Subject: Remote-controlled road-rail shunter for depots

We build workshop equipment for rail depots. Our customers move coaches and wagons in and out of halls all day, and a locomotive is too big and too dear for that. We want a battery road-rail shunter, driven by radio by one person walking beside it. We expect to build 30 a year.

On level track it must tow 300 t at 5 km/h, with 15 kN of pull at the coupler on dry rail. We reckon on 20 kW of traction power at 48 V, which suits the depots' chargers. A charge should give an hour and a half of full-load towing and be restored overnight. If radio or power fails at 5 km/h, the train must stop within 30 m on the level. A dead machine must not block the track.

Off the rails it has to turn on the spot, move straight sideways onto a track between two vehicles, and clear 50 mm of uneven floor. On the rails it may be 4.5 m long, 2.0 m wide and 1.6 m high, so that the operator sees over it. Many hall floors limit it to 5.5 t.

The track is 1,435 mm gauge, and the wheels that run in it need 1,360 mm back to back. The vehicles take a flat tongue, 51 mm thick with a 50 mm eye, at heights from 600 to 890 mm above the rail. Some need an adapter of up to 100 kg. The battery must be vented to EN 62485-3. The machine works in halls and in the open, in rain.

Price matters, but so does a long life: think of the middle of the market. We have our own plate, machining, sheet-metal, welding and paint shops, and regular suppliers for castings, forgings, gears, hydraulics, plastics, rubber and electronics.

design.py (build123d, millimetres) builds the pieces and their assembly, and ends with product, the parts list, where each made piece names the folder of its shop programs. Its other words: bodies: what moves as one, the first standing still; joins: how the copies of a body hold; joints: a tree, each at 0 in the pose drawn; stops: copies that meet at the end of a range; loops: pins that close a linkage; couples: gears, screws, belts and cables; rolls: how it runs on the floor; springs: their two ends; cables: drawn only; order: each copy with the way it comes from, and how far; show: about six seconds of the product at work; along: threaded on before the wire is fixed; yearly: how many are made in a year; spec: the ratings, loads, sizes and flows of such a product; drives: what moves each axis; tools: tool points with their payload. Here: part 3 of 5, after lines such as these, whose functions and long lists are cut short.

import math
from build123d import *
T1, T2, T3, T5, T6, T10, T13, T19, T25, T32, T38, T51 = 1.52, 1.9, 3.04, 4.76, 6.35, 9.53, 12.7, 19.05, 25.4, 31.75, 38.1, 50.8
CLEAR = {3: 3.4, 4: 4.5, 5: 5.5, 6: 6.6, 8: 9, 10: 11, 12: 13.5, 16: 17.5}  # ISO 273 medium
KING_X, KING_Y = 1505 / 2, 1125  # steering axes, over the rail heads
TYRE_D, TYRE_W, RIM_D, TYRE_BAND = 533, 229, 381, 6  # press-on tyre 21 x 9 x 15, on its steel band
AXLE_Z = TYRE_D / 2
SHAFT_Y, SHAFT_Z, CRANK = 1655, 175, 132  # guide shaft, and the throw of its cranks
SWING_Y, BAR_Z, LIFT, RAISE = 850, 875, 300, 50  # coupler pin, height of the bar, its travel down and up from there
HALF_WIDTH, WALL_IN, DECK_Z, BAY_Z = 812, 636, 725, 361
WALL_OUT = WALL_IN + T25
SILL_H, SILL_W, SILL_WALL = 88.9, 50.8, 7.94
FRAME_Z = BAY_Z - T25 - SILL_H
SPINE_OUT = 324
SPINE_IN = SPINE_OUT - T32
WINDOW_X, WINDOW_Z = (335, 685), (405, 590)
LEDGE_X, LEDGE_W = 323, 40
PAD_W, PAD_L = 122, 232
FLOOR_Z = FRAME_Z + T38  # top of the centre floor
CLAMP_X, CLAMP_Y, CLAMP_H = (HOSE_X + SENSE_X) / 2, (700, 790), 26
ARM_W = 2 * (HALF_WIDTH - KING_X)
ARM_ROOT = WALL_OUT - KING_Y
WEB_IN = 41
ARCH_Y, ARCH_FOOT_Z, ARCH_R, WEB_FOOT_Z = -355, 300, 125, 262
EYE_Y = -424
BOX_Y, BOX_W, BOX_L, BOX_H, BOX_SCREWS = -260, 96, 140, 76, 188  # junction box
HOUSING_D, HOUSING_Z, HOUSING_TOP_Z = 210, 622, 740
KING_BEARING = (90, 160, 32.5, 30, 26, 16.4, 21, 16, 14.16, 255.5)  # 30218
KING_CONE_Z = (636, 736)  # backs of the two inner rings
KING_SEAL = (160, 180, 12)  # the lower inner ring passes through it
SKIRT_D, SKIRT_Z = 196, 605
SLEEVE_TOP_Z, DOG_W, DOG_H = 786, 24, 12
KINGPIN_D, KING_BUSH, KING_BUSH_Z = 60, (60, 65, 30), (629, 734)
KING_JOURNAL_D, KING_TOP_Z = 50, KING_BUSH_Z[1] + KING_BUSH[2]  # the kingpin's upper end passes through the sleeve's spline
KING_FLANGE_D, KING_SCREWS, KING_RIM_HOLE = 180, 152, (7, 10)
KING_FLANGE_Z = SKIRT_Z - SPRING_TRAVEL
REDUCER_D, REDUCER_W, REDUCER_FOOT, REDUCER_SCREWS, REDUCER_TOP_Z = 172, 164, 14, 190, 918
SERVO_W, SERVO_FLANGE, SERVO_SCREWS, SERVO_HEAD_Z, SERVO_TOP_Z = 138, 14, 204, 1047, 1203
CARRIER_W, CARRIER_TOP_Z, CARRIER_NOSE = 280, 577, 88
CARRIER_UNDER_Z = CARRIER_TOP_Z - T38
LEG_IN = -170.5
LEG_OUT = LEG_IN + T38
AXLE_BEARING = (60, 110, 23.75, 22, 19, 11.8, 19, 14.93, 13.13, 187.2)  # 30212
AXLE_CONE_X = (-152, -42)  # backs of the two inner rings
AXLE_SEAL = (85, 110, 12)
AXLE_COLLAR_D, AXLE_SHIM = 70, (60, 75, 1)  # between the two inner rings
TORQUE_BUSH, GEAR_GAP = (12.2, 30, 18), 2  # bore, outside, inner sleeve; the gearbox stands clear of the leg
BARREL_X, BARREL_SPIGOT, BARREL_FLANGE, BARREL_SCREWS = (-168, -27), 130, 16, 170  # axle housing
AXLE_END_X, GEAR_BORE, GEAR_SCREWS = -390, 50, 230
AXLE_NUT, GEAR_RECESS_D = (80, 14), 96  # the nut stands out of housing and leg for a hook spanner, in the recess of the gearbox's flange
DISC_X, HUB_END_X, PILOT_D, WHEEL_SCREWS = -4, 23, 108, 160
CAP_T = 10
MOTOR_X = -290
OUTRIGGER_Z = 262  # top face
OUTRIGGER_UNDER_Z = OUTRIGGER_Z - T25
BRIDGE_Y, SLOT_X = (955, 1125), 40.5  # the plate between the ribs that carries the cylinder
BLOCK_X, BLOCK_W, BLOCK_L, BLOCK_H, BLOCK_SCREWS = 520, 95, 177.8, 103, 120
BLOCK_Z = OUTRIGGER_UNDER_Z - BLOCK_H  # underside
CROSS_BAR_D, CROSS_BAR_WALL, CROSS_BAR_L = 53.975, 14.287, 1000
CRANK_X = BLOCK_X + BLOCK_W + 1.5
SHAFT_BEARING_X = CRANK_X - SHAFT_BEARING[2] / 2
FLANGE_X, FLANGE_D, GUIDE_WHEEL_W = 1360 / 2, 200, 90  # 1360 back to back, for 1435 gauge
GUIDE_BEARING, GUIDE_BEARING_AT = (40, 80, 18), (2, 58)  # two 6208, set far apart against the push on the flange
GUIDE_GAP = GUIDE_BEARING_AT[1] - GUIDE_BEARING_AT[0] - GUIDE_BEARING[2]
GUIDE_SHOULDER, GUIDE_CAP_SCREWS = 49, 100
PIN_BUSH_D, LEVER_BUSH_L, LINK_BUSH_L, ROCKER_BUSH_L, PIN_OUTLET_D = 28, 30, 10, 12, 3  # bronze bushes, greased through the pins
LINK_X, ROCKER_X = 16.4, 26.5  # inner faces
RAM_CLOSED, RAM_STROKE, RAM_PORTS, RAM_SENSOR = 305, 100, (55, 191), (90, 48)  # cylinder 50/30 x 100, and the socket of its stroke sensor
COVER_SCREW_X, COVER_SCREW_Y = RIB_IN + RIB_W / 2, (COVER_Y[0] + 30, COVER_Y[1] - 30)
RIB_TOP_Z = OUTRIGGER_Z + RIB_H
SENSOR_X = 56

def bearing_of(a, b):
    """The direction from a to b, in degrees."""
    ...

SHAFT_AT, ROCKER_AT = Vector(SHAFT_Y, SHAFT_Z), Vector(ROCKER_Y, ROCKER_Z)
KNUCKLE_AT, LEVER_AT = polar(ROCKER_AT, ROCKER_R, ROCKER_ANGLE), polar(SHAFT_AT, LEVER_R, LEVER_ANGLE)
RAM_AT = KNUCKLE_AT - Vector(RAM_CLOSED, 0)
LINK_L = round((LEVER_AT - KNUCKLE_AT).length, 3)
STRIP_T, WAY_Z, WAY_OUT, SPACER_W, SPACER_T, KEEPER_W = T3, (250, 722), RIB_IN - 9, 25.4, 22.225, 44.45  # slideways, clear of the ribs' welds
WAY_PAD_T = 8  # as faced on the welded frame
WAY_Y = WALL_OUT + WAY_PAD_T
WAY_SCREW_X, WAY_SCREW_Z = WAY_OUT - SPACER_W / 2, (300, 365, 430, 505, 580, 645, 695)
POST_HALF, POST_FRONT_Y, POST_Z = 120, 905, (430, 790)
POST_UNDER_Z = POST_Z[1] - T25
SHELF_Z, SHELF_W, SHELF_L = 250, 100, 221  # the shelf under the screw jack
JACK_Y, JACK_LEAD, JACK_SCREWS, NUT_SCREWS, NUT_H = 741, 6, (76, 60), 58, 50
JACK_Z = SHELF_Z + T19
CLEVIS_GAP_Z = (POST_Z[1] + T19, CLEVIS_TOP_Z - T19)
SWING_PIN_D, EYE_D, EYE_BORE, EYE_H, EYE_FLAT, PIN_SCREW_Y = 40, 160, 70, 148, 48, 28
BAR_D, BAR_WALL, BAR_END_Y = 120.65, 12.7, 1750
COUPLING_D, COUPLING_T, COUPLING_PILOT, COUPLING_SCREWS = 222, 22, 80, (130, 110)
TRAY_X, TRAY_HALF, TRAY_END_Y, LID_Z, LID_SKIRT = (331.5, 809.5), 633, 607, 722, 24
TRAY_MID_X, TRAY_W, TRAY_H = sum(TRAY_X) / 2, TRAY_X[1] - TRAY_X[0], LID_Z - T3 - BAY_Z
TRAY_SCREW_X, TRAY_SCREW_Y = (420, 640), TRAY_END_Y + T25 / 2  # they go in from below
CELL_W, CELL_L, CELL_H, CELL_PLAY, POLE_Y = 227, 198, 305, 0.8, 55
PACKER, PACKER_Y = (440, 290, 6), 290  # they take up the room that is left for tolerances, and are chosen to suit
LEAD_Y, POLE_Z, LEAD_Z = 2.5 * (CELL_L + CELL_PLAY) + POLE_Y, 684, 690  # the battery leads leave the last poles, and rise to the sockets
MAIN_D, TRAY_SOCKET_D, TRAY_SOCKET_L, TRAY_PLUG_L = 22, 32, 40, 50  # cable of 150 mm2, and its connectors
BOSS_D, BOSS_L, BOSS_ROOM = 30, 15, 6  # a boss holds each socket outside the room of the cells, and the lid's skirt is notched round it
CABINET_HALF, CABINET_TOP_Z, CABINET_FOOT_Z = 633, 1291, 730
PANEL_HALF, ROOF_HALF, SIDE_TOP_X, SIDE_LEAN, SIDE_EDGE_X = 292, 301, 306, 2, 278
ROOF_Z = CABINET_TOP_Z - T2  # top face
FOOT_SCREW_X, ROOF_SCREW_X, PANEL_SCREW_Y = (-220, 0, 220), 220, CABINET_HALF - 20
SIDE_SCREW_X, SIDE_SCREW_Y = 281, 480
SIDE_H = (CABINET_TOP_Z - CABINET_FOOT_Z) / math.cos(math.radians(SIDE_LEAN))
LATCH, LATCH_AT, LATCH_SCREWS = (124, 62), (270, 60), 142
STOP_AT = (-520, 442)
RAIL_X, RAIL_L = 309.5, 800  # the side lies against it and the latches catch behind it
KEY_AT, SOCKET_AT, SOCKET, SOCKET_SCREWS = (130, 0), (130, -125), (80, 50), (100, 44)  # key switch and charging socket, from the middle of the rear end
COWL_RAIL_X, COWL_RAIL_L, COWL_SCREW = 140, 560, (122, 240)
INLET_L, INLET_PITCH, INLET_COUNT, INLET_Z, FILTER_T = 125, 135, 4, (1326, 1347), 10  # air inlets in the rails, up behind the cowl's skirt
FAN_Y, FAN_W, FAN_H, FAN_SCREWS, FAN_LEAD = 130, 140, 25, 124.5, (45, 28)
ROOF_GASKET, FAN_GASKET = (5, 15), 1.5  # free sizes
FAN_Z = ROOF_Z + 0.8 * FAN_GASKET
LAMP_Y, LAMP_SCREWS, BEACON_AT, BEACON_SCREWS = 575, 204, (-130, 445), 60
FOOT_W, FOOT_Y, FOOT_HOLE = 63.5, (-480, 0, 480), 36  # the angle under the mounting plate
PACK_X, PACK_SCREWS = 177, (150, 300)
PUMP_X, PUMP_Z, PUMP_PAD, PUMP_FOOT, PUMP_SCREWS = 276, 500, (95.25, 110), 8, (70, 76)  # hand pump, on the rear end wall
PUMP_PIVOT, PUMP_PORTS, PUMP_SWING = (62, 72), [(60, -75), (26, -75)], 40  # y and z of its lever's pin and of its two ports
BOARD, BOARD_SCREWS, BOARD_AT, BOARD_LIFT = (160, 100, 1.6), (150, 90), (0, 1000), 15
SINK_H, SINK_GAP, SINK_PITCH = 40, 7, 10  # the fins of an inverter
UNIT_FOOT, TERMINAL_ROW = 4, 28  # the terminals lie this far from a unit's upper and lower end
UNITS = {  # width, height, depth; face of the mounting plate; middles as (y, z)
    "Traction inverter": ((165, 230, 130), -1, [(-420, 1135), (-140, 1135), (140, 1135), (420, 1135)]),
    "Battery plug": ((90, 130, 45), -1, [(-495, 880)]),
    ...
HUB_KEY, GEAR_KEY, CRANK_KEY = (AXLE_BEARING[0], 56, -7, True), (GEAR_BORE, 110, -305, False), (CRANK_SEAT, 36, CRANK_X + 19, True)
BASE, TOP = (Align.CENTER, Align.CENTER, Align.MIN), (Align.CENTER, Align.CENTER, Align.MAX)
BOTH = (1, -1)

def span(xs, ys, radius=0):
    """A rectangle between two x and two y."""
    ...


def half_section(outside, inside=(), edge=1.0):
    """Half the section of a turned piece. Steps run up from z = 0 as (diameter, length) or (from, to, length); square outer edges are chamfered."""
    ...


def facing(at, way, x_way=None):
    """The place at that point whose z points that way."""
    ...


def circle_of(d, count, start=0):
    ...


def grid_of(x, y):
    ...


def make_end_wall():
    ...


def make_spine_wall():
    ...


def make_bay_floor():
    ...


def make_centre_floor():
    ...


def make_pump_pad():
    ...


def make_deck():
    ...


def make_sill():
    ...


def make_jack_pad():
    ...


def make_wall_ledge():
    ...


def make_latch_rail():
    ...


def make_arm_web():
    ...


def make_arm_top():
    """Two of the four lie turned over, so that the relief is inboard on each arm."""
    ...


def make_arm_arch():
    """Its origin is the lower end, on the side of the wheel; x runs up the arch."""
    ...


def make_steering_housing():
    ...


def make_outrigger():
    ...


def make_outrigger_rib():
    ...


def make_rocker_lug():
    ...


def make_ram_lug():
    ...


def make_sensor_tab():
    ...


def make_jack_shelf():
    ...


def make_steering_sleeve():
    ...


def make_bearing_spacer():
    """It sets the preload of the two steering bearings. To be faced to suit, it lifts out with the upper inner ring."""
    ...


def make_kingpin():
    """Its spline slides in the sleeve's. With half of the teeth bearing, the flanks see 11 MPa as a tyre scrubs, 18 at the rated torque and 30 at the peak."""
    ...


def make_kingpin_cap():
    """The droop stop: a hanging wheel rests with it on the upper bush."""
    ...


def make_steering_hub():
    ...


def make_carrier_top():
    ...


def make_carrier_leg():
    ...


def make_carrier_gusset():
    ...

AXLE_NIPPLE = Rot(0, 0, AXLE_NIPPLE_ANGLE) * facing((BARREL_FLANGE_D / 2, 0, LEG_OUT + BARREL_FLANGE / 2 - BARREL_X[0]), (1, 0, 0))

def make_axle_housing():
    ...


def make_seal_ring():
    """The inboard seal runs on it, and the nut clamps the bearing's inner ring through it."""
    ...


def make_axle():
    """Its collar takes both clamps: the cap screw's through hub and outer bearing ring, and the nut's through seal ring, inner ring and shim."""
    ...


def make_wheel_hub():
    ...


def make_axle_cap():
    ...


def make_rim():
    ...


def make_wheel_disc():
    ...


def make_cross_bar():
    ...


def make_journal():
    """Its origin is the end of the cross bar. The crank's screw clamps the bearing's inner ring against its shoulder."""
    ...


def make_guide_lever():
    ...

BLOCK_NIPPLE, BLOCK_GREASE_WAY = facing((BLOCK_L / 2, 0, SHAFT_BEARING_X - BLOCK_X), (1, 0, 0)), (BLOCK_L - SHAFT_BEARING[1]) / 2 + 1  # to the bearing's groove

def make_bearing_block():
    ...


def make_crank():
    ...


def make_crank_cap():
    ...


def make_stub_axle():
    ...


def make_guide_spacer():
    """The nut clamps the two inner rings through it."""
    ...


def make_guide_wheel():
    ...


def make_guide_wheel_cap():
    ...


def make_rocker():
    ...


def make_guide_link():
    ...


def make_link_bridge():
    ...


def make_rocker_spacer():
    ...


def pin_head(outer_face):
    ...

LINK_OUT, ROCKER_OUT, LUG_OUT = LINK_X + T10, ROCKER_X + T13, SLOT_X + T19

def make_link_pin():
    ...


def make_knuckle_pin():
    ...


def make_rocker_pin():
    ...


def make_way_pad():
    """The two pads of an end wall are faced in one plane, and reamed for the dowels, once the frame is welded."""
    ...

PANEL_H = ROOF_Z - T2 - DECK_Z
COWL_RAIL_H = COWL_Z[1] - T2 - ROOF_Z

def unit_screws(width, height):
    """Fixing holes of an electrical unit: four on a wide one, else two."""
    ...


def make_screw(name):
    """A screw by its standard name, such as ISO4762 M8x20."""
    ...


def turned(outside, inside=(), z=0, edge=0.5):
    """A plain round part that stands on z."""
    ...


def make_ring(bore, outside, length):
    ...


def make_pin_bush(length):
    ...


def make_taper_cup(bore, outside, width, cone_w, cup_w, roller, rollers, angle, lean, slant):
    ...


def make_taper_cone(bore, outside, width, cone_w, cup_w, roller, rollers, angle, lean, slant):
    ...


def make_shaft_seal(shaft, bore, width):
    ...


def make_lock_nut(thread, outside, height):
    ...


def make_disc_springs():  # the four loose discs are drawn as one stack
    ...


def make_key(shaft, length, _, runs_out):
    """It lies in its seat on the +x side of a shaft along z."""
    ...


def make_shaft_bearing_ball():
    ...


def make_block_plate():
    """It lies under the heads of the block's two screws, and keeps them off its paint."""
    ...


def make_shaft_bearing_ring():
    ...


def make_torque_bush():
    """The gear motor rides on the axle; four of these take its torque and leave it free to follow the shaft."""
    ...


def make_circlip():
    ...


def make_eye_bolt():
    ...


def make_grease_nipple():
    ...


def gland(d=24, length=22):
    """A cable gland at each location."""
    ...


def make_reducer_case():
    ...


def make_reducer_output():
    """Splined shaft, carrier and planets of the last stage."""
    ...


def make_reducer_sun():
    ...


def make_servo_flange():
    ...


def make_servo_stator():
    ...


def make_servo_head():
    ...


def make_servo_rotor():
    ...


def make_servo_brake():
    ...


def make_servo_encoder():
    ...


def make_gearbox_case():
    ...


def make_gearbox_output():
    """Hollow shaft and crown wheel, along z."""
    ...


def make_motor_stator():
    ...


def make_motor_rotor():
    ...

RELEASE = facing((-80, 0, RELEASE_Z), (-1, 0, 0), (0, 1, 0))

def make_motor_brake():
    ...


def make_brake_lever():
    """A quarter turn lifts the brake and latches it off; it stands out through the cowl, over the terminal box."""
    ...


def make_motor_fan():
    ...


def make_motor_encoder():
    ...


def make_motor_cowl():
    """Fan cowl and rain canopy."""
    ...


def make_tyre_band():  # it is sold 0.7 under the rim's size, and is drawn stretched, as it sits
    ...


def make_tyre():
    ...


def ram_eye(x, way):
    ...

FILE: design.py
def make_ram_barrel():
    """The rear pin lies along y at the origin, and the rod points to +x."""
    with BuildPart() as barrel:
        add(turned([(60, 235)], [(0, 22), (50, 40 + RAM_STROKE), (30.1, 73)], 29, 1).rotate(Axis.Y, 90))
        with Locations(*[(x, 0, 26) for x in RAM_PORTS]):
            Cylinder(12.4, 14, align=BASE)
        with Locations(*[(x, 0, 40) for x in RAM_PORTS]):  # G 3/8 ports
            Cylinder(16.7 / 2, 12, align=TOP, mode=Mode.SUBTRACT)
        with Locations((RAM_SENSOR[0], 0, RAM_SENSOR[1])):
            Cylinder(14 / 2, 22, align=TOP)
        add(ram_eye(0, 1))
    return barrel.part


def make_ram_rod():
    with BuildPart() as rod:
        add(turned([(49.9, 40), (30, RAM_CLOSED - 118)], z=51, edge=0).rotate(Axis.Y, 90))
        add(ram_eye(RAM_CLOSED, -1))
    return rod.part


def make_banjo():
    with BuildPart() as banjo:
        revolve(half_section([(16.7, 10), (24, 20), (16, 5)], edge=0.5).moved(Pos(0, 0, -10)), Axis.Z)
        with Locations(facing((0, 0, 10), (1, 0, 0))):
            Cylinder(7, 28, align=BASE)
    return banjo.part


def make_guide_switch():
    with BuildPart() as switch:
        Cylinder(12 / 2, 45, align=BASE)
        with BuildSketch(Plane.XY.offset(SENSOR_X + T10 - ROCKER_OUT - 8)):
            RegularPolygon(17 / 2, 6, major_radius=False)
        extrude(amount=4)
    return switch.part


JACK_NECK = POST_UNDER_Z - LIFT - NUT_H - JACK_Z  # the nut ends its way down on this neck


def make_jack_case():
    with BuildPart() as case:
        extrude(span((-48, 48), (-40, 138), 8), amount=12)
        extrude(span((-29, 29), (-40, 138), 12), amount=62)
        Cylinder(56 / 2, JACK_NECK, align=BASE)
        with Locations((0, 98, 62)):  # motor and encoder
            Cylinder(80 / 2, 126, align=BASE)
        with Locations((0, 0, JACK_NECK)):
            Cylinder(30.1 / 2, 100, align=TOP, mode=Mode.SUBTRACT)
        with GridLocations(*JACK_SCREWS, 2, 2):
            Cylinder(CLEAR[8] / 2, 12, align=BASE, mode=Mode.SUBTRACT)
    return case.part


def make_jack_screw():
    return turned([(30, 100 + LIFT + RAISE + NUT_H), (38, 10)], z=JACK_NECK - 100)


def make_jack_nut():
    """Its bronze core floats 1.5 each way in the flange, so that the slideway takes all side loads; the two are drawn as one"""
    with BuildPart() as nut:
        revolve(half_section([(46, NUT_H - 18), (76, 18)], [(30.1, NUT_H)], 0.5).moved(Pos(0, 0, -NUT_H)), Axis.Z)
        with PolarLocations(NUT_SCREWS / 2, 4, 45):
            Cylinder(8 / 2, 18, align=TOP, mode=Mode.SUBTRACT)
    return nut.part


def make_rubber_bush():
    length = CLEVIS_GAP_Z[1] - CLEVIS_GAP_Z[0] - 0.6
    nose = (length - EYE_H) / 2
    return turned([(50, nose), (EYE_BORE, EYE_H), (50, nose)], [(SWING_PIN_D, length)], -nose)


def make_power_pack():
    with BuildPart() as pack:
        extrude(span((-90, 90), (-170, 170), 8), amount=8)
        extrude(span((-60, 60), (-60, 60), 4), amount=200)  # manifold, with its valves and accumulators
        with Locations(facing((0, 60, 110), (0, 1, 0))):
            Cylinder(130 / 2, 200, align=BASE)  # motor
        with Locations(facing((0, -60, 110), (0, -1, 0))):
            Cylinder(120 / 2, 260, align=BASE)  # tank
        with Locations((-30, 35, 200), (-30, -35, 200)):
            Box(40, 46, 60, align=BASE)
        with Locations((30, 38, 200), (30, -38, 200)):
            Cylinder(74 / 2, 110, align=BASE)
        with GridLocations(*PACK_SCREWS, 2, 2):
            Cylinder(CLEAR[10] / 2, 8, align=BASE, mode=Mode.SUBTRACT)
    return pack.part


def make_hand_pump():
    """Its foot lies on y = 0, and its lever stands upright."""
    with BuildPart() as pump:
        extrude(Plane.XZ * span((-44, 44), (-50, 50), 6), amount=-PUMP_FOOT)
        extrude(span((-25, 25), (0, 78), 6), amount=55, both=True)
        with Locations((0, PUMP_PIVOT[0], 55)), GridLocations(32.4, 0, 2, 1):  # the lever's fork
            Box(8, 28, PUMP_PIVOT[1] - 55 + 14, align=BASE)
        with Locations((0, *PUMP_PIVOT)):
            Cylinder(10 / 2, 44, rotation=(0, 90, 0))
        with Locations(*[(0, *port) for port in PUMP_PORTS]):
            Cylinder(19 / 2, 20, align=BASE)
        with Locations(facing((0, 78, -25), (0, 1, 0))):  # knob of its release valve
            Cylinder(28 / 2, 18, align=BASE)
        with Locations(Plane.XZ.location), GridLocations(*PUMP_SCREWS, 2, 2):
            Hole(CLEAR[8] / 2)
    return pump.part


def make_pump_lever():
    with BuildPart() as lever:
        revolve(half_section([(22, 60), (18, 270), (26, 100)]), Axis.Z)
        Cylinder(28 / 2, 24, rotation=(0, 90, 0))
        Cylinder(10.1 / 2, 24, rotation=(0, 90, 0), mode=Mode.SUBTRACT)
    return lever.part


# ---------------------------------------------------------------- bought: electrics and fittings

BOX_GLAND_PITCH, BOX_GLAND_Z = 30, 44  # on the end that faces the steering head


def make_junction_box():
    with BuildPart() as box:
        extrude(span((-BOX_W / 2, BOX_W / 2), (-BOX_L / 2, BOX_L / 2), 6), amount=BOX_H)
        extrude(span((-14, 14), (-BOX_SCREWS / 2 - 8, BOX_SCREWS / 2 + 8), 5), amount=4)
        with BuildSketch(Plane.XY.offset(BOX_H - 14)):  # seam of the lid
            Rectangle(BOX_W, BOX_L)
            RectangleRounded(BOX_W - 2, BOX_L - 2, 5, mode=Mode.SUBTRACT)
        extrude(amount=1, mode=Mode.SUBTRACT)
        extrude(span((-34, 34), (-52, 52), 4), amount=40, mode=Mode.SUBTRACT)  # room under the terminals
        with Locations(*[facing((s * BOX_GLAND_PITCH, BOX_L / 2, BOX_GLAND_Z), (0, 1, 0)) for s in BOTH]):
            gland(26, 14)
        with Locations(facing((0, BOX_L / 2, BOX_GLAND_Z + 8), (0, 1, 0))):
            gland(16, 14)
        with GridLocations(0, BOX_SCREWS, 1, 2):
            Cylinder(CLEAR[6] / 2, 4, align=BASE, mode=Mode.SUBTRACT)
    return box.part


def make_cell():
    with BuildPart() as cell:
        Box(CELL_W, CELL_L, CELL_H, align=BASE)
        chamfer(cell.edges().group_by(Axis.Z)[0], 5)
        with Locations((0, POLE_Y, CELL_H), (0, -POLE_Y, CELL_H)):
            Cylinder(30 / 2, 24, align=BASE)
        with Locations((0, 0, CELL_H)):  # vent plug
            Cylinder(36 / 2, 14, align=BASE)
    return cell.part


def make_tray_socket():
    """Its M20 neck is screwed into the tray's boss, and ends flush with the inside of the wall, where its lead leaves for the pole."""
    return turned([(20, 20), (TRAY_SOCKET_D, TRAY_SOCKET_L)], [(0, TRAY_SOCKET_L - 10), (22, 30)], -20)


def make_tray_plug():  # its coupling ring is drawn in one with it
    return turned([(22, 29), (36, TRAY_PLUG_L - 12), (36, 28, 12)], z=TRAY_SOCKET_L - 29)


def make_lid_handle():
    with BuildPart() as handle:
        extrude(span((-38, 38), (-62, 62), 5), amount=2)
        with BuildSketch(Plane.XY.offset(2)):  # the bail lies flat
            RectangleRounded(60, 108, 16)
            RectangleRounded(46, 94, 9, mode=Mode.SUBTRACT)
        extrude(amount=7)
        with Locations((26, 0, 2)):
            Box(16, 56, 12, align=BASE)
    return handle.part


def make_unit(width, height, depth):
    """An electrical unit with its back on z = 0 and two rows of terminals in its front."""
    body = height - 32
    with BuildPart() as unit:
        Box(width, height, UNIT_FOOT, align=BASE)
        extrude(span((-width / 2, width / 2), (-body / 2, body / 2), 5), amount=depth)
        with Locations((0, 0, depth)), GridLocations(0, height - 2 * TERMINAL_ROW, 1, 2):
            Box(width - 14, 14, 1, align=TOP, mode=Mode.SUBTRACT)
        with Locations(*unit_screws(width, height)):
            Cylinder(CLEAR[5] / 2, UNIT_FOOT, align=BASE, mode=Mode.SUBTRACT)
    return unit.part


def make_traction_inverter():
    width, height, depth = UNITS["Traction inverter"][0]
    with BuildPart() as inverter:
        add(make_unit(width, height, depth))
        with Locations((0, 0, UNIT_FOOT)), GridLocations(SINK_PITCH, 0, width // SINK_PITCH - 1, 1):  # upright air ways
            Box(SINK_GAP, height, SINK_H, align=BASE, mode=Mode.SUBTRACT)
    return inverter.part


def make_aerial():
    with BuildPart() as aerial:
        revolve(half_section([(16, 16), (44, 8), (34, 28, 72)], edge=0).moved(Pos(0, 0, -16)), Axis.Z)
        fillet(aerial.edges().group_by(Axis.Z)[-1], 10)
    return aerial.part


def make_aerial_nut():
    with BuildPart() as nut:
        with BuildSketch(Plane.XY.offset(-T2)):
            RegularPolygon(22 / 2, 6, major_radius=False)
            Circle(16 / 2, mode=Mode.SUBTRACT)
        extrude(amount=-5)
    return nut.part


def make_roof_gasket():
    """It lies between the roof's edge and a side, and leads what runs in under the side's lip out to the ends."""
    with BuildPart() as gasket:
        Box(ROOF_GASKET[0], 2 * CABINET_HALF, ROOF_GASKET[1], align=(Align.MIN, Align.CENTER, Align.MIN))
    return gasket.part


def make_fan_gasket():
    with BuildPart() as gasket:
        with BuildSketch():
            RectangleRounded(FAN_W, FAN_W, 7)
            Circle(FAN_W / 2 - 4, mode=Mode.SUBTRACT)
            with GridLocations(FAN_SCREWS, FAN_SCREWS, 2, 2):
                Circle(CLEAR[4] / 2, mode=Mode.SUBTRACT)
        extrude(amount=FAN_GASKET)
    return gasket.part


def make_air_filter():
    """It lies behind a rail's inlets, squeezed between its flanges and kept by its clinch nuts. With the cowl unscrewed, it is pulled out of the rail's open side."""
    with BuildPart() as mat:
        Box(FILTER_T, COWL_RAIL_L + 1, COWL_RAIL_H - 2 * T2 + 1)
    return mat.part


def make_fan():  # frame and rotor are drawn as one
    with BuildPart() as fan:
        with BuildSketch():
            RectangleRounded(FAN_W, FAN_W, 7)
            Circle(FAN_W / 2 - 3, mode=Mode.SUBTRACT)
            Circle(24)
            with PolarLocations(45, 7):
                Rectangle(48, 14)
            with GridLocations(FAN_SCREWS, FAN_SCREWS, 2, 2):
                Circle(4 / 2, mode=Mode.SUBTRACT)
        extrude(amount=FAN_H)
    return fan.part


def make_fan_guard():
    with BuildPart() as guard:
        with BuildSketch():
            for radius in range(68, 10, -8):
                Circle(radius)
                Circle(radius - 2, mode=Mode.SUBTRACT)
            for angle in (45, -45):
                Rectangle(FAN_SCREWS * math.sqrt(2), 4, rotation=angle)
            with GridLocations(FAN_SCREWS, FAN_SCREWS, 2, 2):
                Circle(5)
                Circle(CLEAR[4] / 2, mode=Mode.SUBTRACT)
        extrude(amount=2)
    return guard.part


def make_beacon_base():
    with BuildPart() as base:
        revolve(half_section([(108, 12), (86, 10), (88, 50), (76, 6), (80, 4)], [(30, 10), (0, 72)], 0.5), Axis.Z)
        with GridLocations(BEACON_SCREWS, 0, 2, 1):
            Cylinder(6 / 2, 14, align=BASE, mode=Mode.SUBTRACT)
        with Locations((0, 0, 47)), PolarLocations(88 / 2, 12):  # sound outlets of its horn
            Box(6, 4, 30, mode=Mode.SUBTRACT)
    return base.part


def make_beacon_dome():
    with BuildPart() as dome:
        with Locations((0, 0, 72)):
            Cone(92 / 2, 86 / 2, 92, align=BASE)
        fillet(dome.edges().group_by(Axis.Z)[-1], 22)
        revolve(half_section([(76, 6), (80, 60), (80, 50, 18)], edge=0).moved(Pos(0, 0, 72)), Axis.Z, mode=Mode.SUBTRACT)
    return dome.part


def make_light_bar():
    with BuildPart() as lamp:
        extrude(Plane.YZ * span((-28, 28), (50, 116), 16), amount=LAMP_SCREWS / 2 - 6, both=True)
        with Locations((0, 24, 83)):  # the lens lies behind a bezel
            Box(152, 6, 44, mode=Mode.SUBTRACT)
        with Locations((0, 28, 83)):
            Box(148, 4, 40, mode=Mode.SUBTRACT)
        for s in BOTH:  # brackets
            extrude(Plane.YZ.offset(s * (LAMP_SCREWS / 2 - 2)) * span((-15, 15), (0, 100), 6), amount=4, both=True)
            with Locations((s * (LAMP_SCREWS / 2 + 4), 0, 0)):
                Box(30, 32, 14, align=BASE)
            with Locations((s * LAMP_SCREWS / 2, 0, 0)):
                Cylinder(6 / 2, 12, align=BASE, mode=Mode.SUBTRACT)
    return lamp.part


def make_light_lens():
    with BuildPart() as lens:
        with Locations((0, 24, 83)):
            Box(152, 6, 44)
        with Locations(facing((0, 27, 83), (0, 1, 0), (1, 0, 0))), GridLocations(24, 20, 6, 2):
            Cone(5, 9, 3, align=TOP, mode=Mode.SUBTRACT)
    return lens.part


def make_latch():
    """Its origin is the middle of its window, on the inner face of the cabinet side. Paddle and sprung tongue are drawn fast to the case"""
    with BuildPart() as latch:
        Box(LATCH[0] - 1, LATCH[1] - 1, T2 + 1.5, align=BASE)
        Box(LATCH_SCREWS + 14, LATCH[1] + 8, 20, align=TOP)
        with Locations((0, -LATCH[1] / 2 - 6, -17)):  # tongue
            Box(30, 30, 4)
        with Locations((0, 0, T2 + 1.5)):
            Box(84, 36, 14, align=TOP, mode=Mode.SUBTRACT)
        with Locations((-20, 0, T2)):  # paddle
            Box(44, 32, 14, align=TOP)
        with GridLocations(LATCH_SCREWS, 0, 2, 1):
            Cylinder(4 / 2, 12, align=TOP, mode=Mode.SUBTRACT)
    return latch.part


def make_stop_body():
    return turned([(22, 13), (29.5, 11)], [(0, 18), (18.3, 6)], -13)


def make_stop_head():
    with BuildPart() as head:
        with Locations((0, 0, 20)):
            Cylinder(40 / 2, 19, align=BASE)
        fillet(head.edges().group_by(Axis.Z)[-1], 9)
        with Locations((0, 0, 10)):
            Cylinder(18 / 2, 12, align=BASE)
    return head.part


def make_stop_nut():
    return turned([(29, 6)], [(22, 6)], -T2 - 6)


def make_stop_contacts():
    with BuildPart() as contacts:
        with Locations((0, 0, -13)):
            Box(29.5, 29.5, 6, align=TOP)
            with Locations((0, 0, -6)), GridLocations(10, 0, 2, 1):
                Box(9.7, 38, 28, align=TOP)
    return contacts.part


# Key switch
KEY_SWITCH_BEZEL = 30  # bezel diameter
KEY_SWITCH_RIM = 9  # bezel height above the panel
KEY_SWITCH_FACE = 19  # diameter of the turning part in the bezel
KEY_SWITCH_TALL = 42  # highest point above the panel
KEY_SWITCH_DRAWN = 45
KEY_SWITCH_PANEL = 2  # panel thickness that the nut is drawn for
KEY_SWITCH_BLOCKS = 1  # contact blocks, side by side
KEY_SWITCH_DEPTH = 45  # depth behind the panel's front, without wires


def make_key_switch_head():
    with BuildPart() as head:
        with Locations((0, 0, KEY_SWITCH_RIM / 2)):
            Cylinder(KEY_SWITCH_BEZEL / 2, KEY_SWITCH_RIM)
        chamfer(head.edges().group_by(Axis.Z)[-1], 1.5)
        with Locations((0, 0, -8)):
            Cylinder(11, 16)  # M22 barrel through the panel
        with Locations((0, 11.5, -0.4 * KEY_SWITCH_PANEL)):
            Box(3, 2.4, 0.8 * KEY_SWITCH_PANEL)  # lug that sits in the hole's notch
        with Locations((0, 0, KEY_SWITCH_RIM / 2 + 1)):
            Cylinder(KEY_SWITCH_FACE / 2 + 0.15, KEY_SWITCH_RIM - 2, mode=Mode.SUBTRACT)  # pocket for the turning part
        with Locations((0, 0, -9)):
            Cylinder(8, 14, mode=Mode.SUBTRACT)
    return head.part


def make_key_switch_nut():
    with BuildPart() as nut:
        with Locations((0, 0, -KEY_SWITCH_PANEL - 2.5)):
            Cylinder(14.3, 5)
            Cylinder(11, 5, mode=Mode.SUBTRACT)
            with PolarLocations(14.6, 12):
                Cylinder(1.2, 5, mode=Mode.SUBTRACT)  # grips for the ring spanner
    return nut.part

def make_key_switch_lock():
    with BuildPart() as lock:
        with Locations((0, 0, KEY_SWITCH_RIM / 2 + 1.75)):
            Cylinder(KEY_SWITCH_FACE / 2, KEY_SWITCH_RIM - 0.5)
        chamfer(lock.edges().group_by(Axis.Z)[-1], 0.6)
        with Locations((0, 0, (KEY_SWITCH_RIM + KEY_SWITCH_TALL) / 2 - 6)):
            Box(2, 8, KEY_SWITCH_TALL - KEY_SWITCH_RIM - 12)  # the key's blade
        with BuildSketch(Plane.YZ):
            with Locations((0, KEY_SWITCH_TALL - 10)):
                RectangleRounded(24, 20, 7)
            with Locations((0, KEY_SWITCH_TALL - 5)):
                Circle(2.5, mode=Mode.SUBTRACT)  # for a key ring
        extrude(amount=1, both=True)
    return lock.part.rotate(Axis.Z, KEY_SWITCH_DRAWN)


def make_key_switch_contacts():
    deep = KEY_SWITCH_DEPTH - 20
    with BuildPart() as block:
        with Locations((0, 0, -16)):
            Box(30, 34, 8)  # carrier, clamped on the barrel
        with Locations((0, 0, -14)):
            Cylinder(11.05, 4, mode=Mode.SUBTRACT)
        with Locations((0, 0, -20 - deep / 2)):
            with GridLocations(20, 1, KEY_SWITCH_BLOCKS, 1):
                Box(9.8, 40, deep)
        with Locations((0, 0, -KEY_SWITCH_DEPTH)):
            with GridLocations(20, 30, KEY_SWITCH_BLOCKS, 2):
                Cylinder(3.3, 8, mode=Mode.SUBTRACT)
        with Locations((0, 0, -KEY_SWITCH_DEPTH + 3)):
            with GridLocations(20, 30, KEY_SWITCH_BLOCKS, 2):
                Cylinder(2.9, 2)  # terminal screws
                with Locations((0, 0, -1)):
                    Box(5, 0.8, 1.2, mode=Mode.SUBTRACT)
        with Locations((0, 0, -KEY_SWITCH_DEPTH + 8)):
            with GridLocations(20, 40, KEY_SWITCH_BLOCKS, 2):
                Box(5, 8, 4, mode=Mode.SUBTRACT)  # wire entries
    return block.part


def make_charging_socket():
    """Its flange lies behind the panel, whose inner face is z = 0; its flap is drawn shut and fast"""
    with BuildPart() as socket:
        extrude(span((-60, 60), (-33, 33), 6), amount=-14)
        with BuildSketch(Plane.XY.offset(-60)):
            RectangleRounded(SOCKET[0] - 1, SOCKET[1] - 1, 4)
        extrude(amount=74)
        with GridLocations(*SOCKET_SCREWS, 2, 2):
            Cylinder(6 / 2, 12, align=TOP, mode=Mode.SUBTRACT)
    return socket.part

# ---------------------------------------------------------------- places

FLIP, HALF_TURN = Rot(180, 0, 0), Rot(0, 0, 180)
YZ, XZ = Plane.YZ.location, Plane.XZ.location  # upright plates: thickness toward +x, and toward -y
ENDS = SIDES = [HALF_TURN, Location()]  # front and rear, +y outward; left and right, +x outward
HANDS = [s for _ in ENDS for s in BOTH]  # corners: front left, front right, rear right, rear left
ARMS = [end * Pos(s * KING_X, KING_Y) for end in ENDS for s in BOTH]  # +y outward
HUBS = [arm * Rot(0, 0, 90 - 90 * s) for arm, s in zip(ARMS, HANDS)]  # +x outward
AXLES = [hub * Pos(0, 0, AXLE_Z) * YZ for hub in HUBS]  # +z outward
BARRELS = [axle * Pos(0, 0, BARREL_X[0]) * Rot(0, 0, 60 * (s - 1)) for axle, s in zip(AXLES, HANDS)]  # nipples toward the ends
MOTORS = [hub * Pos(MOTOR_X, 0, AXLE_Z) for hub in HUBS]
SHAFT_ENDS = [end * facing((0, SHAFT_Y, SHAFT_Z), (s, 0, 0), (0, 1, 0)) for end in ENDS for s in BOTH]  # +z outward, +x along the crank
BLOCKS = [shaft * Pos(0, 0, BLOCK_X) * Rot(0, 0, 90 - 90 * s) for shaft, s in zip(SHAFT_ENDS, HANDS)]
STUBS = [shaft * Pos(CRANK, 0) for shaft in SHAFT_ENDS]
RAMS = [end * Pos(0, *tuple(RAM_AT)[:2]) * Rot(0, 0, 90) for end in ENDS]
WAYS = [end * Pos(s * WAY_SCREW_X, 0, WAY_Z[0]) for end in ENDS for s in BOTH]
JACKS = [end * Pos(0, JACK_Y, JACK_Z) for end in ENDS]
BARS = [end * facing((0, 0, BAR_Z), (0, 1, 0), (1, 0, 0)) for end in ENDS]  # +z outward
SKINS = [side * Pos(SIDE_TOP_X, 0, CABINET_TOP_Z) * Rot(0, -SIDE_LEAN, 0) * YZ * Pos(0, -SIDE_H, -T2) for side in SIDES]
PANELS = [end * Pos(0, CABINET_HALF - T2, DECK_Z + PANEL_H / 2) * HALF_TURN * XZ for end in ENDS]
KEY_SWITCH, CHARGER = PANELS[1] * Pos(*KEY_AT, T2), PANELS[1] * Pos(*SOCKET_AT)
STOPS = [skin * Pos(*STOP_AT, T2) for skin in SKINS]
TRAY_SOCKETS = [side * facing((TRAY_X[0] - BOSS_L, s * LEAD_Y, LEAD_Z), (-1, 0, 0)) for side in SIDES for s in BOTH]
PUMP = Pos(PUMP_X, WALL_OUT + T19, PUMP_Z)
CLAMPS = [end * Pos(s * CLAMP_X, y, OUTRIGGER_UNDER_Z) * Rot(0, 0, 90 - 90 * s) for end in ENDS for s in BOTH for y in CLAMP_Y]
PACKERS = [*[Pos(0, s * (TRAY_END_Y - T5 - PACKER[2] / 2 - 0.1)) * XZ for s in BOTH], *[place * YZ for place in grid_of(PACKER[2] + 0.2, 2 * PACKER_Y)]]
CELLS = [side * Pos(TRAY_MID_X + s * (CELL_W / 2 + PACKER[2] + 0.3), (row - 2.5) * (CELL_L + CELL_PLAY), BAY_Z + T5) for side in SIDES for s in BOTH for row in range(6)]


def each(frames, *places):
    """Every place in every frame; a plain number is a height in the frame."""
    return [frame * (Pos(0, 0, place) if isinstance(place, (int, float)) else place) for frame in frames for place in places]


def on_pin(pin, x, toward=None):
    """A plate of the guide linkage with its first hole on that pin, its face on x and its second hole toward another pin."""
    return Pos(x, pin.X, pin.Y) * YZ * Rot(0, 0, bearing_of(pin, toward) if toward else -90)


def on_plate(face, y, z):
    """A place on one face of the mounting plate."""
    return facing((face * T10 / 2, y, z), (face, 0, 0), (0, face, 0))


def unit_places(name):
    _, face, middles = UNITS[name]
    return [on_plate(face, *middle) for middle in middles]


def pair(inner, t):
    """The x of the first faces of two plates that stand that far from the middle."""
    return inner, -inner - t


def way_places(y):
    return [way * Pos(0, y) * Rot(0, 0, 90 - 90 * s) * XZ for way, s in zip(WAYS, HANDS)]


KING_CUPS = (Pos(0, 0, KING_CONE_Z[0] + KING_BEARING[2]) * FLIP, KING_CONE_Z[1] - KING_BEARING[2])
AXLE_CUPS = (Pos(0, 0, AXLE_CONE_X[0] + AXLE_BEARING[2]) * FLIP, AXLE_CONE_X[1] - AXLE_BEARING[2])
GUIDE_RINGS = [FLANGE_X + x for x in GUIDE_BEARING_AT]
PINS = {"Link pin": [(LEVER_AT, LINK_OUT), (RAM_AT, LINK_OUT)], "Knuckle pin": [(KNUCKLE_AT, ROCKER_OUT)], "Rocker pin": [(ROCKER_AT, LUG_OUT)]}
KEEPER_Y = WAY_Y + 2 * STRIP_T + SPACER_T
ROOF_UNDER_Z = ROOF_Z - T2

# Screws from M10 up are of class 10.9. All but the smallest go in with thread-locking fluid.
SCREWS = {  # standard name and places
    "Kingpin screw": ("ISO4762 M12x40", each(each(HUBS, Pos(0, 0, CARRIER_UNDER_Z + 13) * FLIP), *circle_of(KING_SCREWS, 6))),
    "Kingpin cap screw": ("ISO10642 M12x30", each(HUBS, KING_TOP_Z + CAP_T)),
    "Reducer screw": ("ISO4762 M10x30", each(each(ARMS, HOUSING_TOP_Z + REDUCER_FOOT), *circle_of(REDUCER_SCREWS, 8, 22.5))),
    "Servo screw": ("ISO4762 M8x30", each(each(ARMS, REDUCER_TOP_Z + SERVO_FLANGE), *circle_of(SERVO_SCREWS, 4, 45))),
    "Axle housing screw": ("ISO4762 M12x35", each(each(AXLES, LEG_OUT + BARREL_FLANGE), *circle_of(BARREL_SCREWS, 6))),
    "Gearbox screw": ("ISO4762 M12x60", each(each(AXLES, LEG_OUT + GEAR_GAP), *circle_of(GEAR_SCREWS, 4, 45))),
    "Wheel screw": ("ISO4017 M12x45", each(each(AXLES, DISC_X + T25), *circle_of(WHEEL_SCREWS, 8, 22.5))),
    "Axle cap screw": ("ISO10642 M12x30", each(AXLES, HUB_END_X + CAP_T, Pos(0, 0, AXLE_END_X - 2 - CAP_T) * FLIP)),
    "Junction box screw": ("ISO4762 M6x16", each(ARMS, *[Pos(0, BOX_Y + s * BOX_SCREWS / 2, DECK_Z + 4) for s in BOTH])),
    "Block screw": ("ISO4017 M16x130", each(ENDS, *[Pos(s * (BLOCK_X + BLOCK_W / 2), SHAFT_Y + r * BLOCK_SCREWS / 2, BLOCK_Z - T6) * FLIP for s in BOTH for r in BOTH])),
    "Crank screw": ("ISO10642 M12x30", each(SHAFT_ENDS, CRANK_X + T38 + CAP_T)),
    "Guide cap screw": ("ISO10642 M6x16", each(each(STUBS, FLANGE_X + GUIDE_WHEEL_W + 8), *circle_of(GUIDE_CAP_SCREWS, 4))),
    "Cover screw": ("ISO7380 M6x10", each(ENDS, *[Pos(s * COVER_SCREW_X, y, RIB_TOP_Z + T1) for s in BOTH for y in COVER_SCREW_Y])),
    "Clamp screw": ("ISO4762 M6x35", each(CLAMPS, Pos(0, 0, -CLAMP_H) * FLIP)),
    "Way screw": ("ISO4762 M12x80", each(WAYS, *[facing((0, KEEPER_Y + T19, z - WAY_Z[0]), (0, 1, 0)) for z in WAY_SCREW_Z])),
    "Jack screw": ("ISO4762 M8x25", each(each(JACKS, 12), *grid_of(*JACK_SCREWS))),
    "Jack nut screw": ("ISO4762 M8x40", each(each(JACKS, POST_Z[1] - JACK_Z), *circle_of(NUT_SCREWS, 4, 45))),
    "Coupling screw": ("ISO4017 M16x40", each(each(BARS, Pos(0, 0, BAR_END_Y) * FLIP), *grid_of(*COUPLING_SCREWS))),
    "Tray screw": ("ISO4017 M12x45", each(SIDES, *[Pos(x, s * TRAY_SCREW_Y, BAY_Z - T25) * FLIP for x in TRAY_SCREW_X for s in BOTH])),
    "Pack screw": ("ISO4762 M10x20", each([Pos(PACK_X, 0, FLOOR_Z + 8)], *grid_of(*PACK_SCREWS))),
    "Pump screw": ("ISO4762 M8x16", each([PUMP * Pos(0, PUMP_FOOT) * HALF_TURN * XZ], *grid_of(*PUMP_SCREWS))),
    "Foot screw": ("ISO4762 M8x16", [place for y in FOOT_Y for place in (Pos(T10 / 2 + FOOT_HOLE, y, DECK_Z + T6), facing((T10 / 2 + T6, y, DECK_Z + FOOT_HOLE), (1, 0, 0)))]),
    "Unit screw": ("ISO4762 M5x12", [place for name, ((w, h, _), _, _) in UNITS.items() for place in each(each(unit_places(name), UNIT_FOOT), *unit_screws(w, h))]),
    "Board screw": ("ISO4762 M3x8", each([on_plate(1, *BOARD_AT) * Pos(0, 0, BOARD_LIFT + BOARD[2])], *grid_of(*BOARD_SCREWS))),
    "Panel screw": ("ISO4762 M8x12", each(ENDS, *[Pos(x, PANEL_SCREW_Y, DECK_Z + T2) for x in FOOT_SCREW_X])),
    "Roof screw": ("ISO7380 M6x10", each([Pos(0, 0, ROOF_Z)], *grid_of(2 * ROOF_SCREW_X, 2 * PANEL_SCREW_Y))),
    "Side screw": ("ISO7380 M6x10", each(SIDES, *[Pos(SIDE_SCREW_X, s * SIDE_SCREW_Y, CABINET_TOP_Z) for s in BOTH])),
    "Cowl screw": ("ISO7380 M6x10", each([Pos(0, 0, ROOF_UNDER_Z) * FLIP], *grid_of(2 * COWL_SCREW[0], 2 * COWL_SCREW[1]))),
    "Lamp screw": ("ISO7380 M6x10", each([Pos(0, 0, ROOF_UNDER_Z)], *[p * FLIP for p in grid_of(LAMP_SCREWS, 2 * LAMP_Y) + [Pos(*BEACON_AT) * Pos(s * BEACON_SCREWS / 2, 0) for s in BOTH]])),
    "Fan screw": ("ISO7380 M4x12", each([Pos(0, s * FAN_Y, ROOF_UNDER_Z - 2) * FLIP for s in BOTH], *grid_of(FAN_SCREWS, FAN_SCREWS))),
    "Guard screw": ("ISO7380 M4x10", each([Pos(0, s * FAN_Y, FAN_Z + FAN_H + 2) for s in BOTH], *grid_of(FAN_SCREWS, FAN_SCREWS))),
    "Socket screw": ("ISO7380 M6x10", each([CHARGER * Pos(0, 0, T2)], *grid_of(*SOCKET_SCREWS))),
    "Latch screw": ("ISO7380 M4x10", each(SKINS, *[Pos(s * LATCH_AT[0] + r * LATCH_SCREWS / 2, LATCH_AT[1], T2) for s in BOTH for r in BOTH])),
}


def copies(piece, places):
    return [piece.moved(place) for place in places]


def screws(name):
    standard, places = SCREWS[name]
    return copies(make_screw(standard), places)


def units(name):
    return copies(make_unit(*UNITS[name][0]), unit_places(name))


def pins(name):
    return each(ENDS, *[on_pin(pin, 0) for pin, _ in PINS[name]])


if __name__ == "__main__":
    assembly = Compound(children=[
        *copies(make_centre_floor(), [Pos(0, 0, FRAME_Z)]),  # Centre floor
        *copies(make_spine_wall(), each(SIDES, Pos(SPINE_IN, 0, FRAME_Z) * YZ)),  # Spine wall
        *copies(make_bay_floor(), each(SIDES, Pos(SPINE_OUT, 0, BAY_Z - T25))),  # Bay floor
        *copies(make_sill(), each(SIDES, facing((HALF_WIDTH - SILL_W, 0, FRAME_Z + SILL_H / 2), (0, 1, 0), (0, 0, 1)))),  # Sill
        *copies(make_end_wall(), each(ENDS, Pos(0, WALL_OUT, FRAME_Z) * XZ)),  # End wall
        *copies(make_jack_pad(), each(ENDS, *[Pos(s * (HALF_WIDTH - PAD_W / 2), WALL_OUT - PAD_L / 2, FRAME_Z - T13) for s in BOTH])),  # Jack pad
        *copies(make_deck(), [Pos(0, 0, DECK_Z - T13)]),  # Deck
        *copies(make_latch_rail(), each(SIDES, Pos(RAIL_X + T13 / 2, 0, DECK_Z + T25 / 2) * XZ)),  # Latch rail
        *copies(make_wall_ledge(), each(ENDS, *[Pos(s * (LEDGE_X + KING_X - ARM_W / 2) / 2, WALL_OUT + LEDGE_W / 2, WINDOW_Z[1]) for s in BOTH])),  # Wall ledge
        *copies(make_arm_web(), each(ARMS, *[Pos(x, ARM_ROOT, DECK_Z - T25) * YZ for x in pair(WEB_IN, T13)])),  # Arm web
        *copies(make_arm_arch(), each(ARMS, facing((0, ARCH_Y, ARCH_FOOT_Z), (0, 1, 0), (0, 0, 1)))),  # Arm arch
        *copies(make_arm_top(), [arm * Pos(0, ARM_ROOT, DECK_Z - T25 * (s > 0)) * Rot(0, 90 - 90 * s, 0) for arm, s in zip(ARMS, HANDS)]),  # Arm top
        *copies(make_steering_housing(), each(HUBS, Pos(0, 0, HOUSING_Z) * HALF_TURN)),  # Steering housing
        *copies(make_outrigger(), each(ENDS, Pos(0, WALL_OUT, OUTRIGGER_UNDER_Z))),  # Outrigger
        *copies(make_outrigger_rib(), each(ENDS, *[Pos(s * COVER_SCREW_X, WALL_OUT, OUTRIGGER_Z) * Rot(0, 0, 90) for s in BOTH])),  # Outrigger rib
        *copies(make_rocker_lug(), each(ENDS, *[on_pin(ROCKER_AT, x + T19) * Rot(0, 180, 0) for x in pair(SLOT_X, T19)])),  # Rocker lug
        *copies(make_ram_lug(), each(ENDS, *[on_pin(RAM_AT, x) for x in pair(LINK_X, T10)])),  # Ram lug
        *copies(make_sensor_tab(), each(ENDS, on_pin(KNUCKLE_AT, SENSOR_X))),  # Sensor tab
        *copies(make_jack_shelf(), each(ENDS, Pos(0, WALL_OUT, SHELF_Z))),  # Jack shelf
        *copies(make_way_pad(), way_places(WAY_Y - WAY_PAD_T / 2)),  # Way pad
        *copies(make_pump_pad(), [PUMP * HALF_TURN * XZ]),  # Pump pad
        *copies(make_eye_bolt(), each(ARMS, Pos(0, EYE_Y, DECK_Z))),  # Eye bolt
        *copies(make_junction_box(), each(ARMS, Pos(0, BOX_Y, DECK_Z))),  # Junction box
        *screws("Junction box screw"),  # Junction box screw
        *copies(make_grease_nipple(), each(HUBS, facing((-HOUSING_D / 2, 0, sum(KING_CONE_Z) / 2), (-1, 0, 0)))),  # Grease nipple

        *copies(make_taper_cup(*KING_BEARING), each(ARMS, *KING_CUPS)),  # Steering bearing cup
        *copies(make_taper_cone(*KING_BEARING), each(ARMS, *KING_CUPS)),  # Steering bearing cone
        *copies(make_bearing_spacer(), each(HUBS, KING_CONE_Z[0] + KING_BEARING[3])),  # Bearing spacer
        *copies(make_shaft_seal(*KING_SEAL), each(ARMS, HOUSING_Z + 1)),  # Steering seal
        *copies(make_steering_sleeve(), each(HUBS, SKIRT_Z)),  # Steering sleeve
        *copies(make_lock_nut(KING_BEARING[0], 120, 16), each(HUBS, KING_CONE_Z[1])),  # Steering nut
        *copies(make_ring(KING_BUSH[0] + 0.02, *KING_BUSH[1:]), each(HUBS, KING_BUSH_Z[0])),  # Kingpin bush
        *copies(make_ring(KING_JOURNAL_D + 0.02, *KING_BUSH[1:]), each(HUBS, KING_BUSH_Z[1])),  # Kingpin top bush
        *copies(make_kingpin(), each(HUBS, CARRIER_TOP_Z)),  # Kingpin
        *screws("Kingpin screw"),  # Kingpin screw
        *copies(make_kingpin_cap(), each(HUBS, KING_TOP_Z)),  # Kingpin cap
        *screws("Kingpin cap screw"),  # Kingpin cap screw
        *copies(make_disc_springs(), each(HUBS, KING_FLANGE_Z)),  # Disc spring stack
        *copies(make_steering_hub(), each(HUBS, SLEEVE_TOP_Z - DOG_H + 0.5)),  # Steering hub
        *copies(make_reducer_case(), each(ARMS, HOUSING_TOP_Z)),  # Reducer case
        *copies(make_reducer_output(), each(HUBS, HOUSING_TOP_Z)),  # Reducer output
        *copies(make_reducer_sun(), each(ARMS, HOUSING_TOP_Z)),  # Reducer sun
        *screws("Reducer screw"),  # Reducer screw
        *copies(make_servo_flange(), each(ARMS, REDUCER_TOP_Z)),  # Servo flange
        *copies(make_servo_stator(), each(ARMS, REDUCER_TOP_Z)),  # Servo stator
        *copies(make_servo_head(), each(ARMS, REDUCER_TOP_Z)),  # Servo head
        *copies(make_servo_rotor(), each(ARMS, REDUCER_TOP_Z)),  # Servo rotor
        *copies(make_servo_brake(), each(ARMS, REDUCER_TOP_Z)),  # Servo brake
        *copies(make_servo_encoder(), each(ARMS, REDUCER_TOP_Z)),  # Servo encoder
        *screws("Servo screw"),  # Servo screw

        *copies(make_carrier_top(), each(HUBS, CARRIER_UNDER_Z)),  # Carrier top
        *copies(make_carrier_leg(), each(AXLES, LEG_IN)),  # Carrier leg
        *copies(make_carrier_gusset(), each(HUBS, *[Pos(LEG_OUT, y + T13, CARRIER_UNDER_Z) * XZ for y in pair(CARRIER_W / 2 - T13, T13)])),  # Carrier gusset
        *copies(make_axle_housing(), BARRELS),  # Axle housing
        *copies(make_grease_nipple(), each(BARRELS, AXLE_NIPPLE)),  # Axle nipple
        *screws("Axle housing screw"),  # Axle housing screw
        *copies(make_taper_cup(*AXLE_BEARING), each(AXLES, *AXLE_CUPS)),  # Axle bearing cup
        *copies(make_taper_cone(*AXLE_BEARING), each(AXLES, *AXLE_CUPS)),  # Axle bearing cone
        *copies(make_shaft_seal(*AXLE_SEAL), each(AXLES, *[Pos(0, 0, x) * FLIP for x in (BARREL_X[0] + 1 + AXLE_SEAL[2], BARREL_X[1] - 1)])),  # Axle seal
        *copies(make_axle(), each(AXLES, AXLE_END_X)),  # Axle
        *copies(make_ring(AXLE_SHIM[0] + 0.1, *AXLE_SHIM[1:]), each(AXLES, AXLE_CONE_X[0] + AXLE_BEARING[3])),  # Axle shim
        *copies(make_seal_ring(), each(AXLES, BARREL_X[0])),  # Seal ring
        *copies(make_lock_nut(AXLE_BEARING[0], *AXLE_NUT), each(AXLES, Pos(0, 0, BARREL_X[0]) * FLIP)),  # Axle nut
        *copies(make_key(*HUB_KEY), each(each(AXLES, HUB_KEY[2]), Location(), HALF_TURN)),  # Hub key
        *copies(make_key(*GEAR_KEY), each(AXLES, GEAR_KEY[2])),  # Gearbox key
        *copies(make_wheel_hub(), each(AXLES, AXLE_CONE_X[1])),  # Wheel hub
        *copies(make_axle_cap(), each(AXLES, HUB_END_X, Pos(0, 0, AXLE_END_X - 2) * FLIP)),  # Axle cap
        *screws("Axle cap screw"),  # Axle cap screw
        *copies(make_gearbox_case(), MOTORS),  # Gearbox case
        *copies(make_gearbox_output(), each(AXLES, MOTOR_X)),  # Gearbox output
        *copies(make_motor_stator(), MOTORS),  # Motor stator
        *copies(make_motor_rotor(), MOTORS),  # Motor rotor
        *copies(make_motor_brake(), MOTORS),  # Motor brake
        *copies(make_brake_lever(), each(MOTORS, RELEASE)),  # Brake lever
        *copies(make_motor_fan(), MOTORS),  # Motor fan
        *copies(make_motor_encoder(), MOTORS),  # Motor encoder
        *copies(make_motor_cowl(), MOTORS),  # Motor cowl
        *copies(make_torque_bush(), each(each(AXLES, LEG_IN), *circle_of(GEAR_SCREWS, 4, 45))),  # Torque bush
        *screws("Gearbox screw"),  # Gearbox screw
        *copies(make_rim(), each(AXLES, -TYRE_W / 2)),  # Rim
        *copies(make_wheel_disc(), each(AXLES, DISC_X)),  # Wheel disc
        *copies(make_tyre_band(), AXLES),  # Tyre band
        *copies(make_tyre(), AXLES),  # Tyre
        *screws("Wheel screw"),  # Wheel screw

        *copies(make_cross_bar(), SHAFT_ENDS[::2]),  # Cross bar
        *copies(make_journal(), each(SHAFT_ENDS, CROSS_BAR_L / 2)),  # Journal
        *copies(make_guide_lever(), each(ENDS, on_pin(SHAFT_AT, -T32 / 2, LEVER_AT))),  # Guide lever
        *copies(make_bearing_block(), BLOCKS),  # Bearing block
        *copies(make_grease_nipple(), each(BLOCKS, BLOCK_NIPPLE)),  # Block nipple
        *copies(make_shaft_bearing_ring(), each(SHAFT_ENDS, SHAFT_BEARING_X)),  # Shaft bearing outer ring
        *copies(make_shaft_bearing_ball(), each(SHAFT_ENDS, SHAFT_BEARING_X)),  # Shaft bearing inner ring
        *copies(make_block_plate(), each(ENDS, *[Pos(s * (BLOCK_X + BLOCK_W / 2), SHAFT_Y, BLOCK_Z - T6) * Rot(0, 0, 90 - 90 * s) for s in BOTH])),  # Block plate
        *screws("Block screw"),  # Block screw
        *copies(make_key(*CRANK_KEY), each(SHAFT_ENDS, CRANK_KEY[2])),  # Crank key
        *copies(make_crank(), each(SHAFT_ENDS, CRANK_X)),  # Crank
        *copies(make_crank_cap(), each(SHAFT_ENDS, CRANK_X + T38)),  # Crank cap
        *screws("Crank screw"),  # Crank screw
        *copies(make_stub_axle(), each(STUBS, CRANK_X + 6)),  # Stub axle
        *copies(make_ring(GUIDE_BEARING[0], 53, GUIDE_BEARING[2]), each(STUBS, *GUIDE_RINGS)),  # Guide bearing inner ring
        *copies(make_ring(53.1, *GUIDE_BEARING[1:]), each(STUBS, *GUIDE_RINGS)),  # Guide bearing outer ring
        *copies(make_guide_spacer(), each(STUBS, GUIDE_RINGS[1] - GUIDE_GAP)),  # Guide spacer
        *copies(make_lock_nut(GUIDE_BEARING[0], 58, 11), each(STUBS, GUIDE_RINGS[1] + GUIDE_BEARING[2])),  # Guide wheel nut
        *copies(make_guide_wheel(), each(STUBS, FLANGE_X)),  # Guide wheel
        *copies(make_guide_wheel_cap(), each(STUBS, FLANGE_X + GUIDE_WHEEL_W)),  # Guide wheel cap
        *screws("Guide cap screw"),  # Guide cap screw
        *copies(make_rocker(), each(ENDS, *[on_pin(ROCKER_AT, x, KNUCKLE_AT) for x in pair(ROCKER_X, T13)])),  # Rocker
        *copies(make_rocker_spacer(), each(ENDS, on_pin(ROCKER_AT, -ROCKER_X))),  # Rocker spacer
        *copies(make_guide_link(), each(ENDS, *[on_pin(KNUCKLE_AT, x, LEVER_AT) for x in pair(LINK_X, T10)])),  # Guide link
        *copies(make_link_bridge(), each(ENDS, on_pin(KNUCKLE_AT, -LINK_X, LEVER_AT) * Pos(LINK_L / 2, 0) * XZ)),  # Link bridge
        *copies(make_link_pin(), pins("Link pin")),  # Link pin
        *copies(make_knuckle_pin(), pins("Knuckle pin")),  # Knuckle pin
        *copies(make_rocker_pin(), pins("Rocker pin")),  # Rocker pin
        *copies(make_grease_nipple(), each(ENDS, *[on_pin(pin, 0) * pin_head(x) for group in PINS.values() for pin, x in group])),  # Pin nipple
        *copies(make_pin_bush(LEVER_BUSH_L), each(ENDS, on_pin(LEVER_AT, -LEVER_BUSH_L / 2))),  # Lever bush
        *copies(make_pin_bush(LINK_BUSH_L), each(ENDS, *[on_pin(KNUCKLE_AT, x) for x in pair(LINK_OUT - LINK_BUSH_L, LINK_BUSH_L)])),  # Link bush
        *copies(make_pin_bush(ROCKER_BUSH_L), each(ENDS, *[on_pin(ROCKER_AT, x) for x in pair(ROCKER_OUT - ROCKER_BUSH_L, ROCKER_BUSH_L)])),  # Rocker bush
        *copies(make_circlip(), each(ENDS, *[on_pin(pin, x + 0.35) for group in PINS.values() for pin, x in group])),  # Circlip
        *copies(make_ram_barrel(), RAMS),  # Ram barrel
        *copies(make_ram_rod(), RAMS),  # Ram rod
        *copies(make_banjo(), each(RAMS, *[Pos(x, 0, 40) * Rot(0, 0, 180 + s * 25) for x, s in zip(RAM_PORTS, BOTH)])),  # Banjo
        *copies(make_guide_switch(), each(ENDS, on_pin(KNUCKLE_AT, ROCKER_OUT + 8))),  # Guide switch
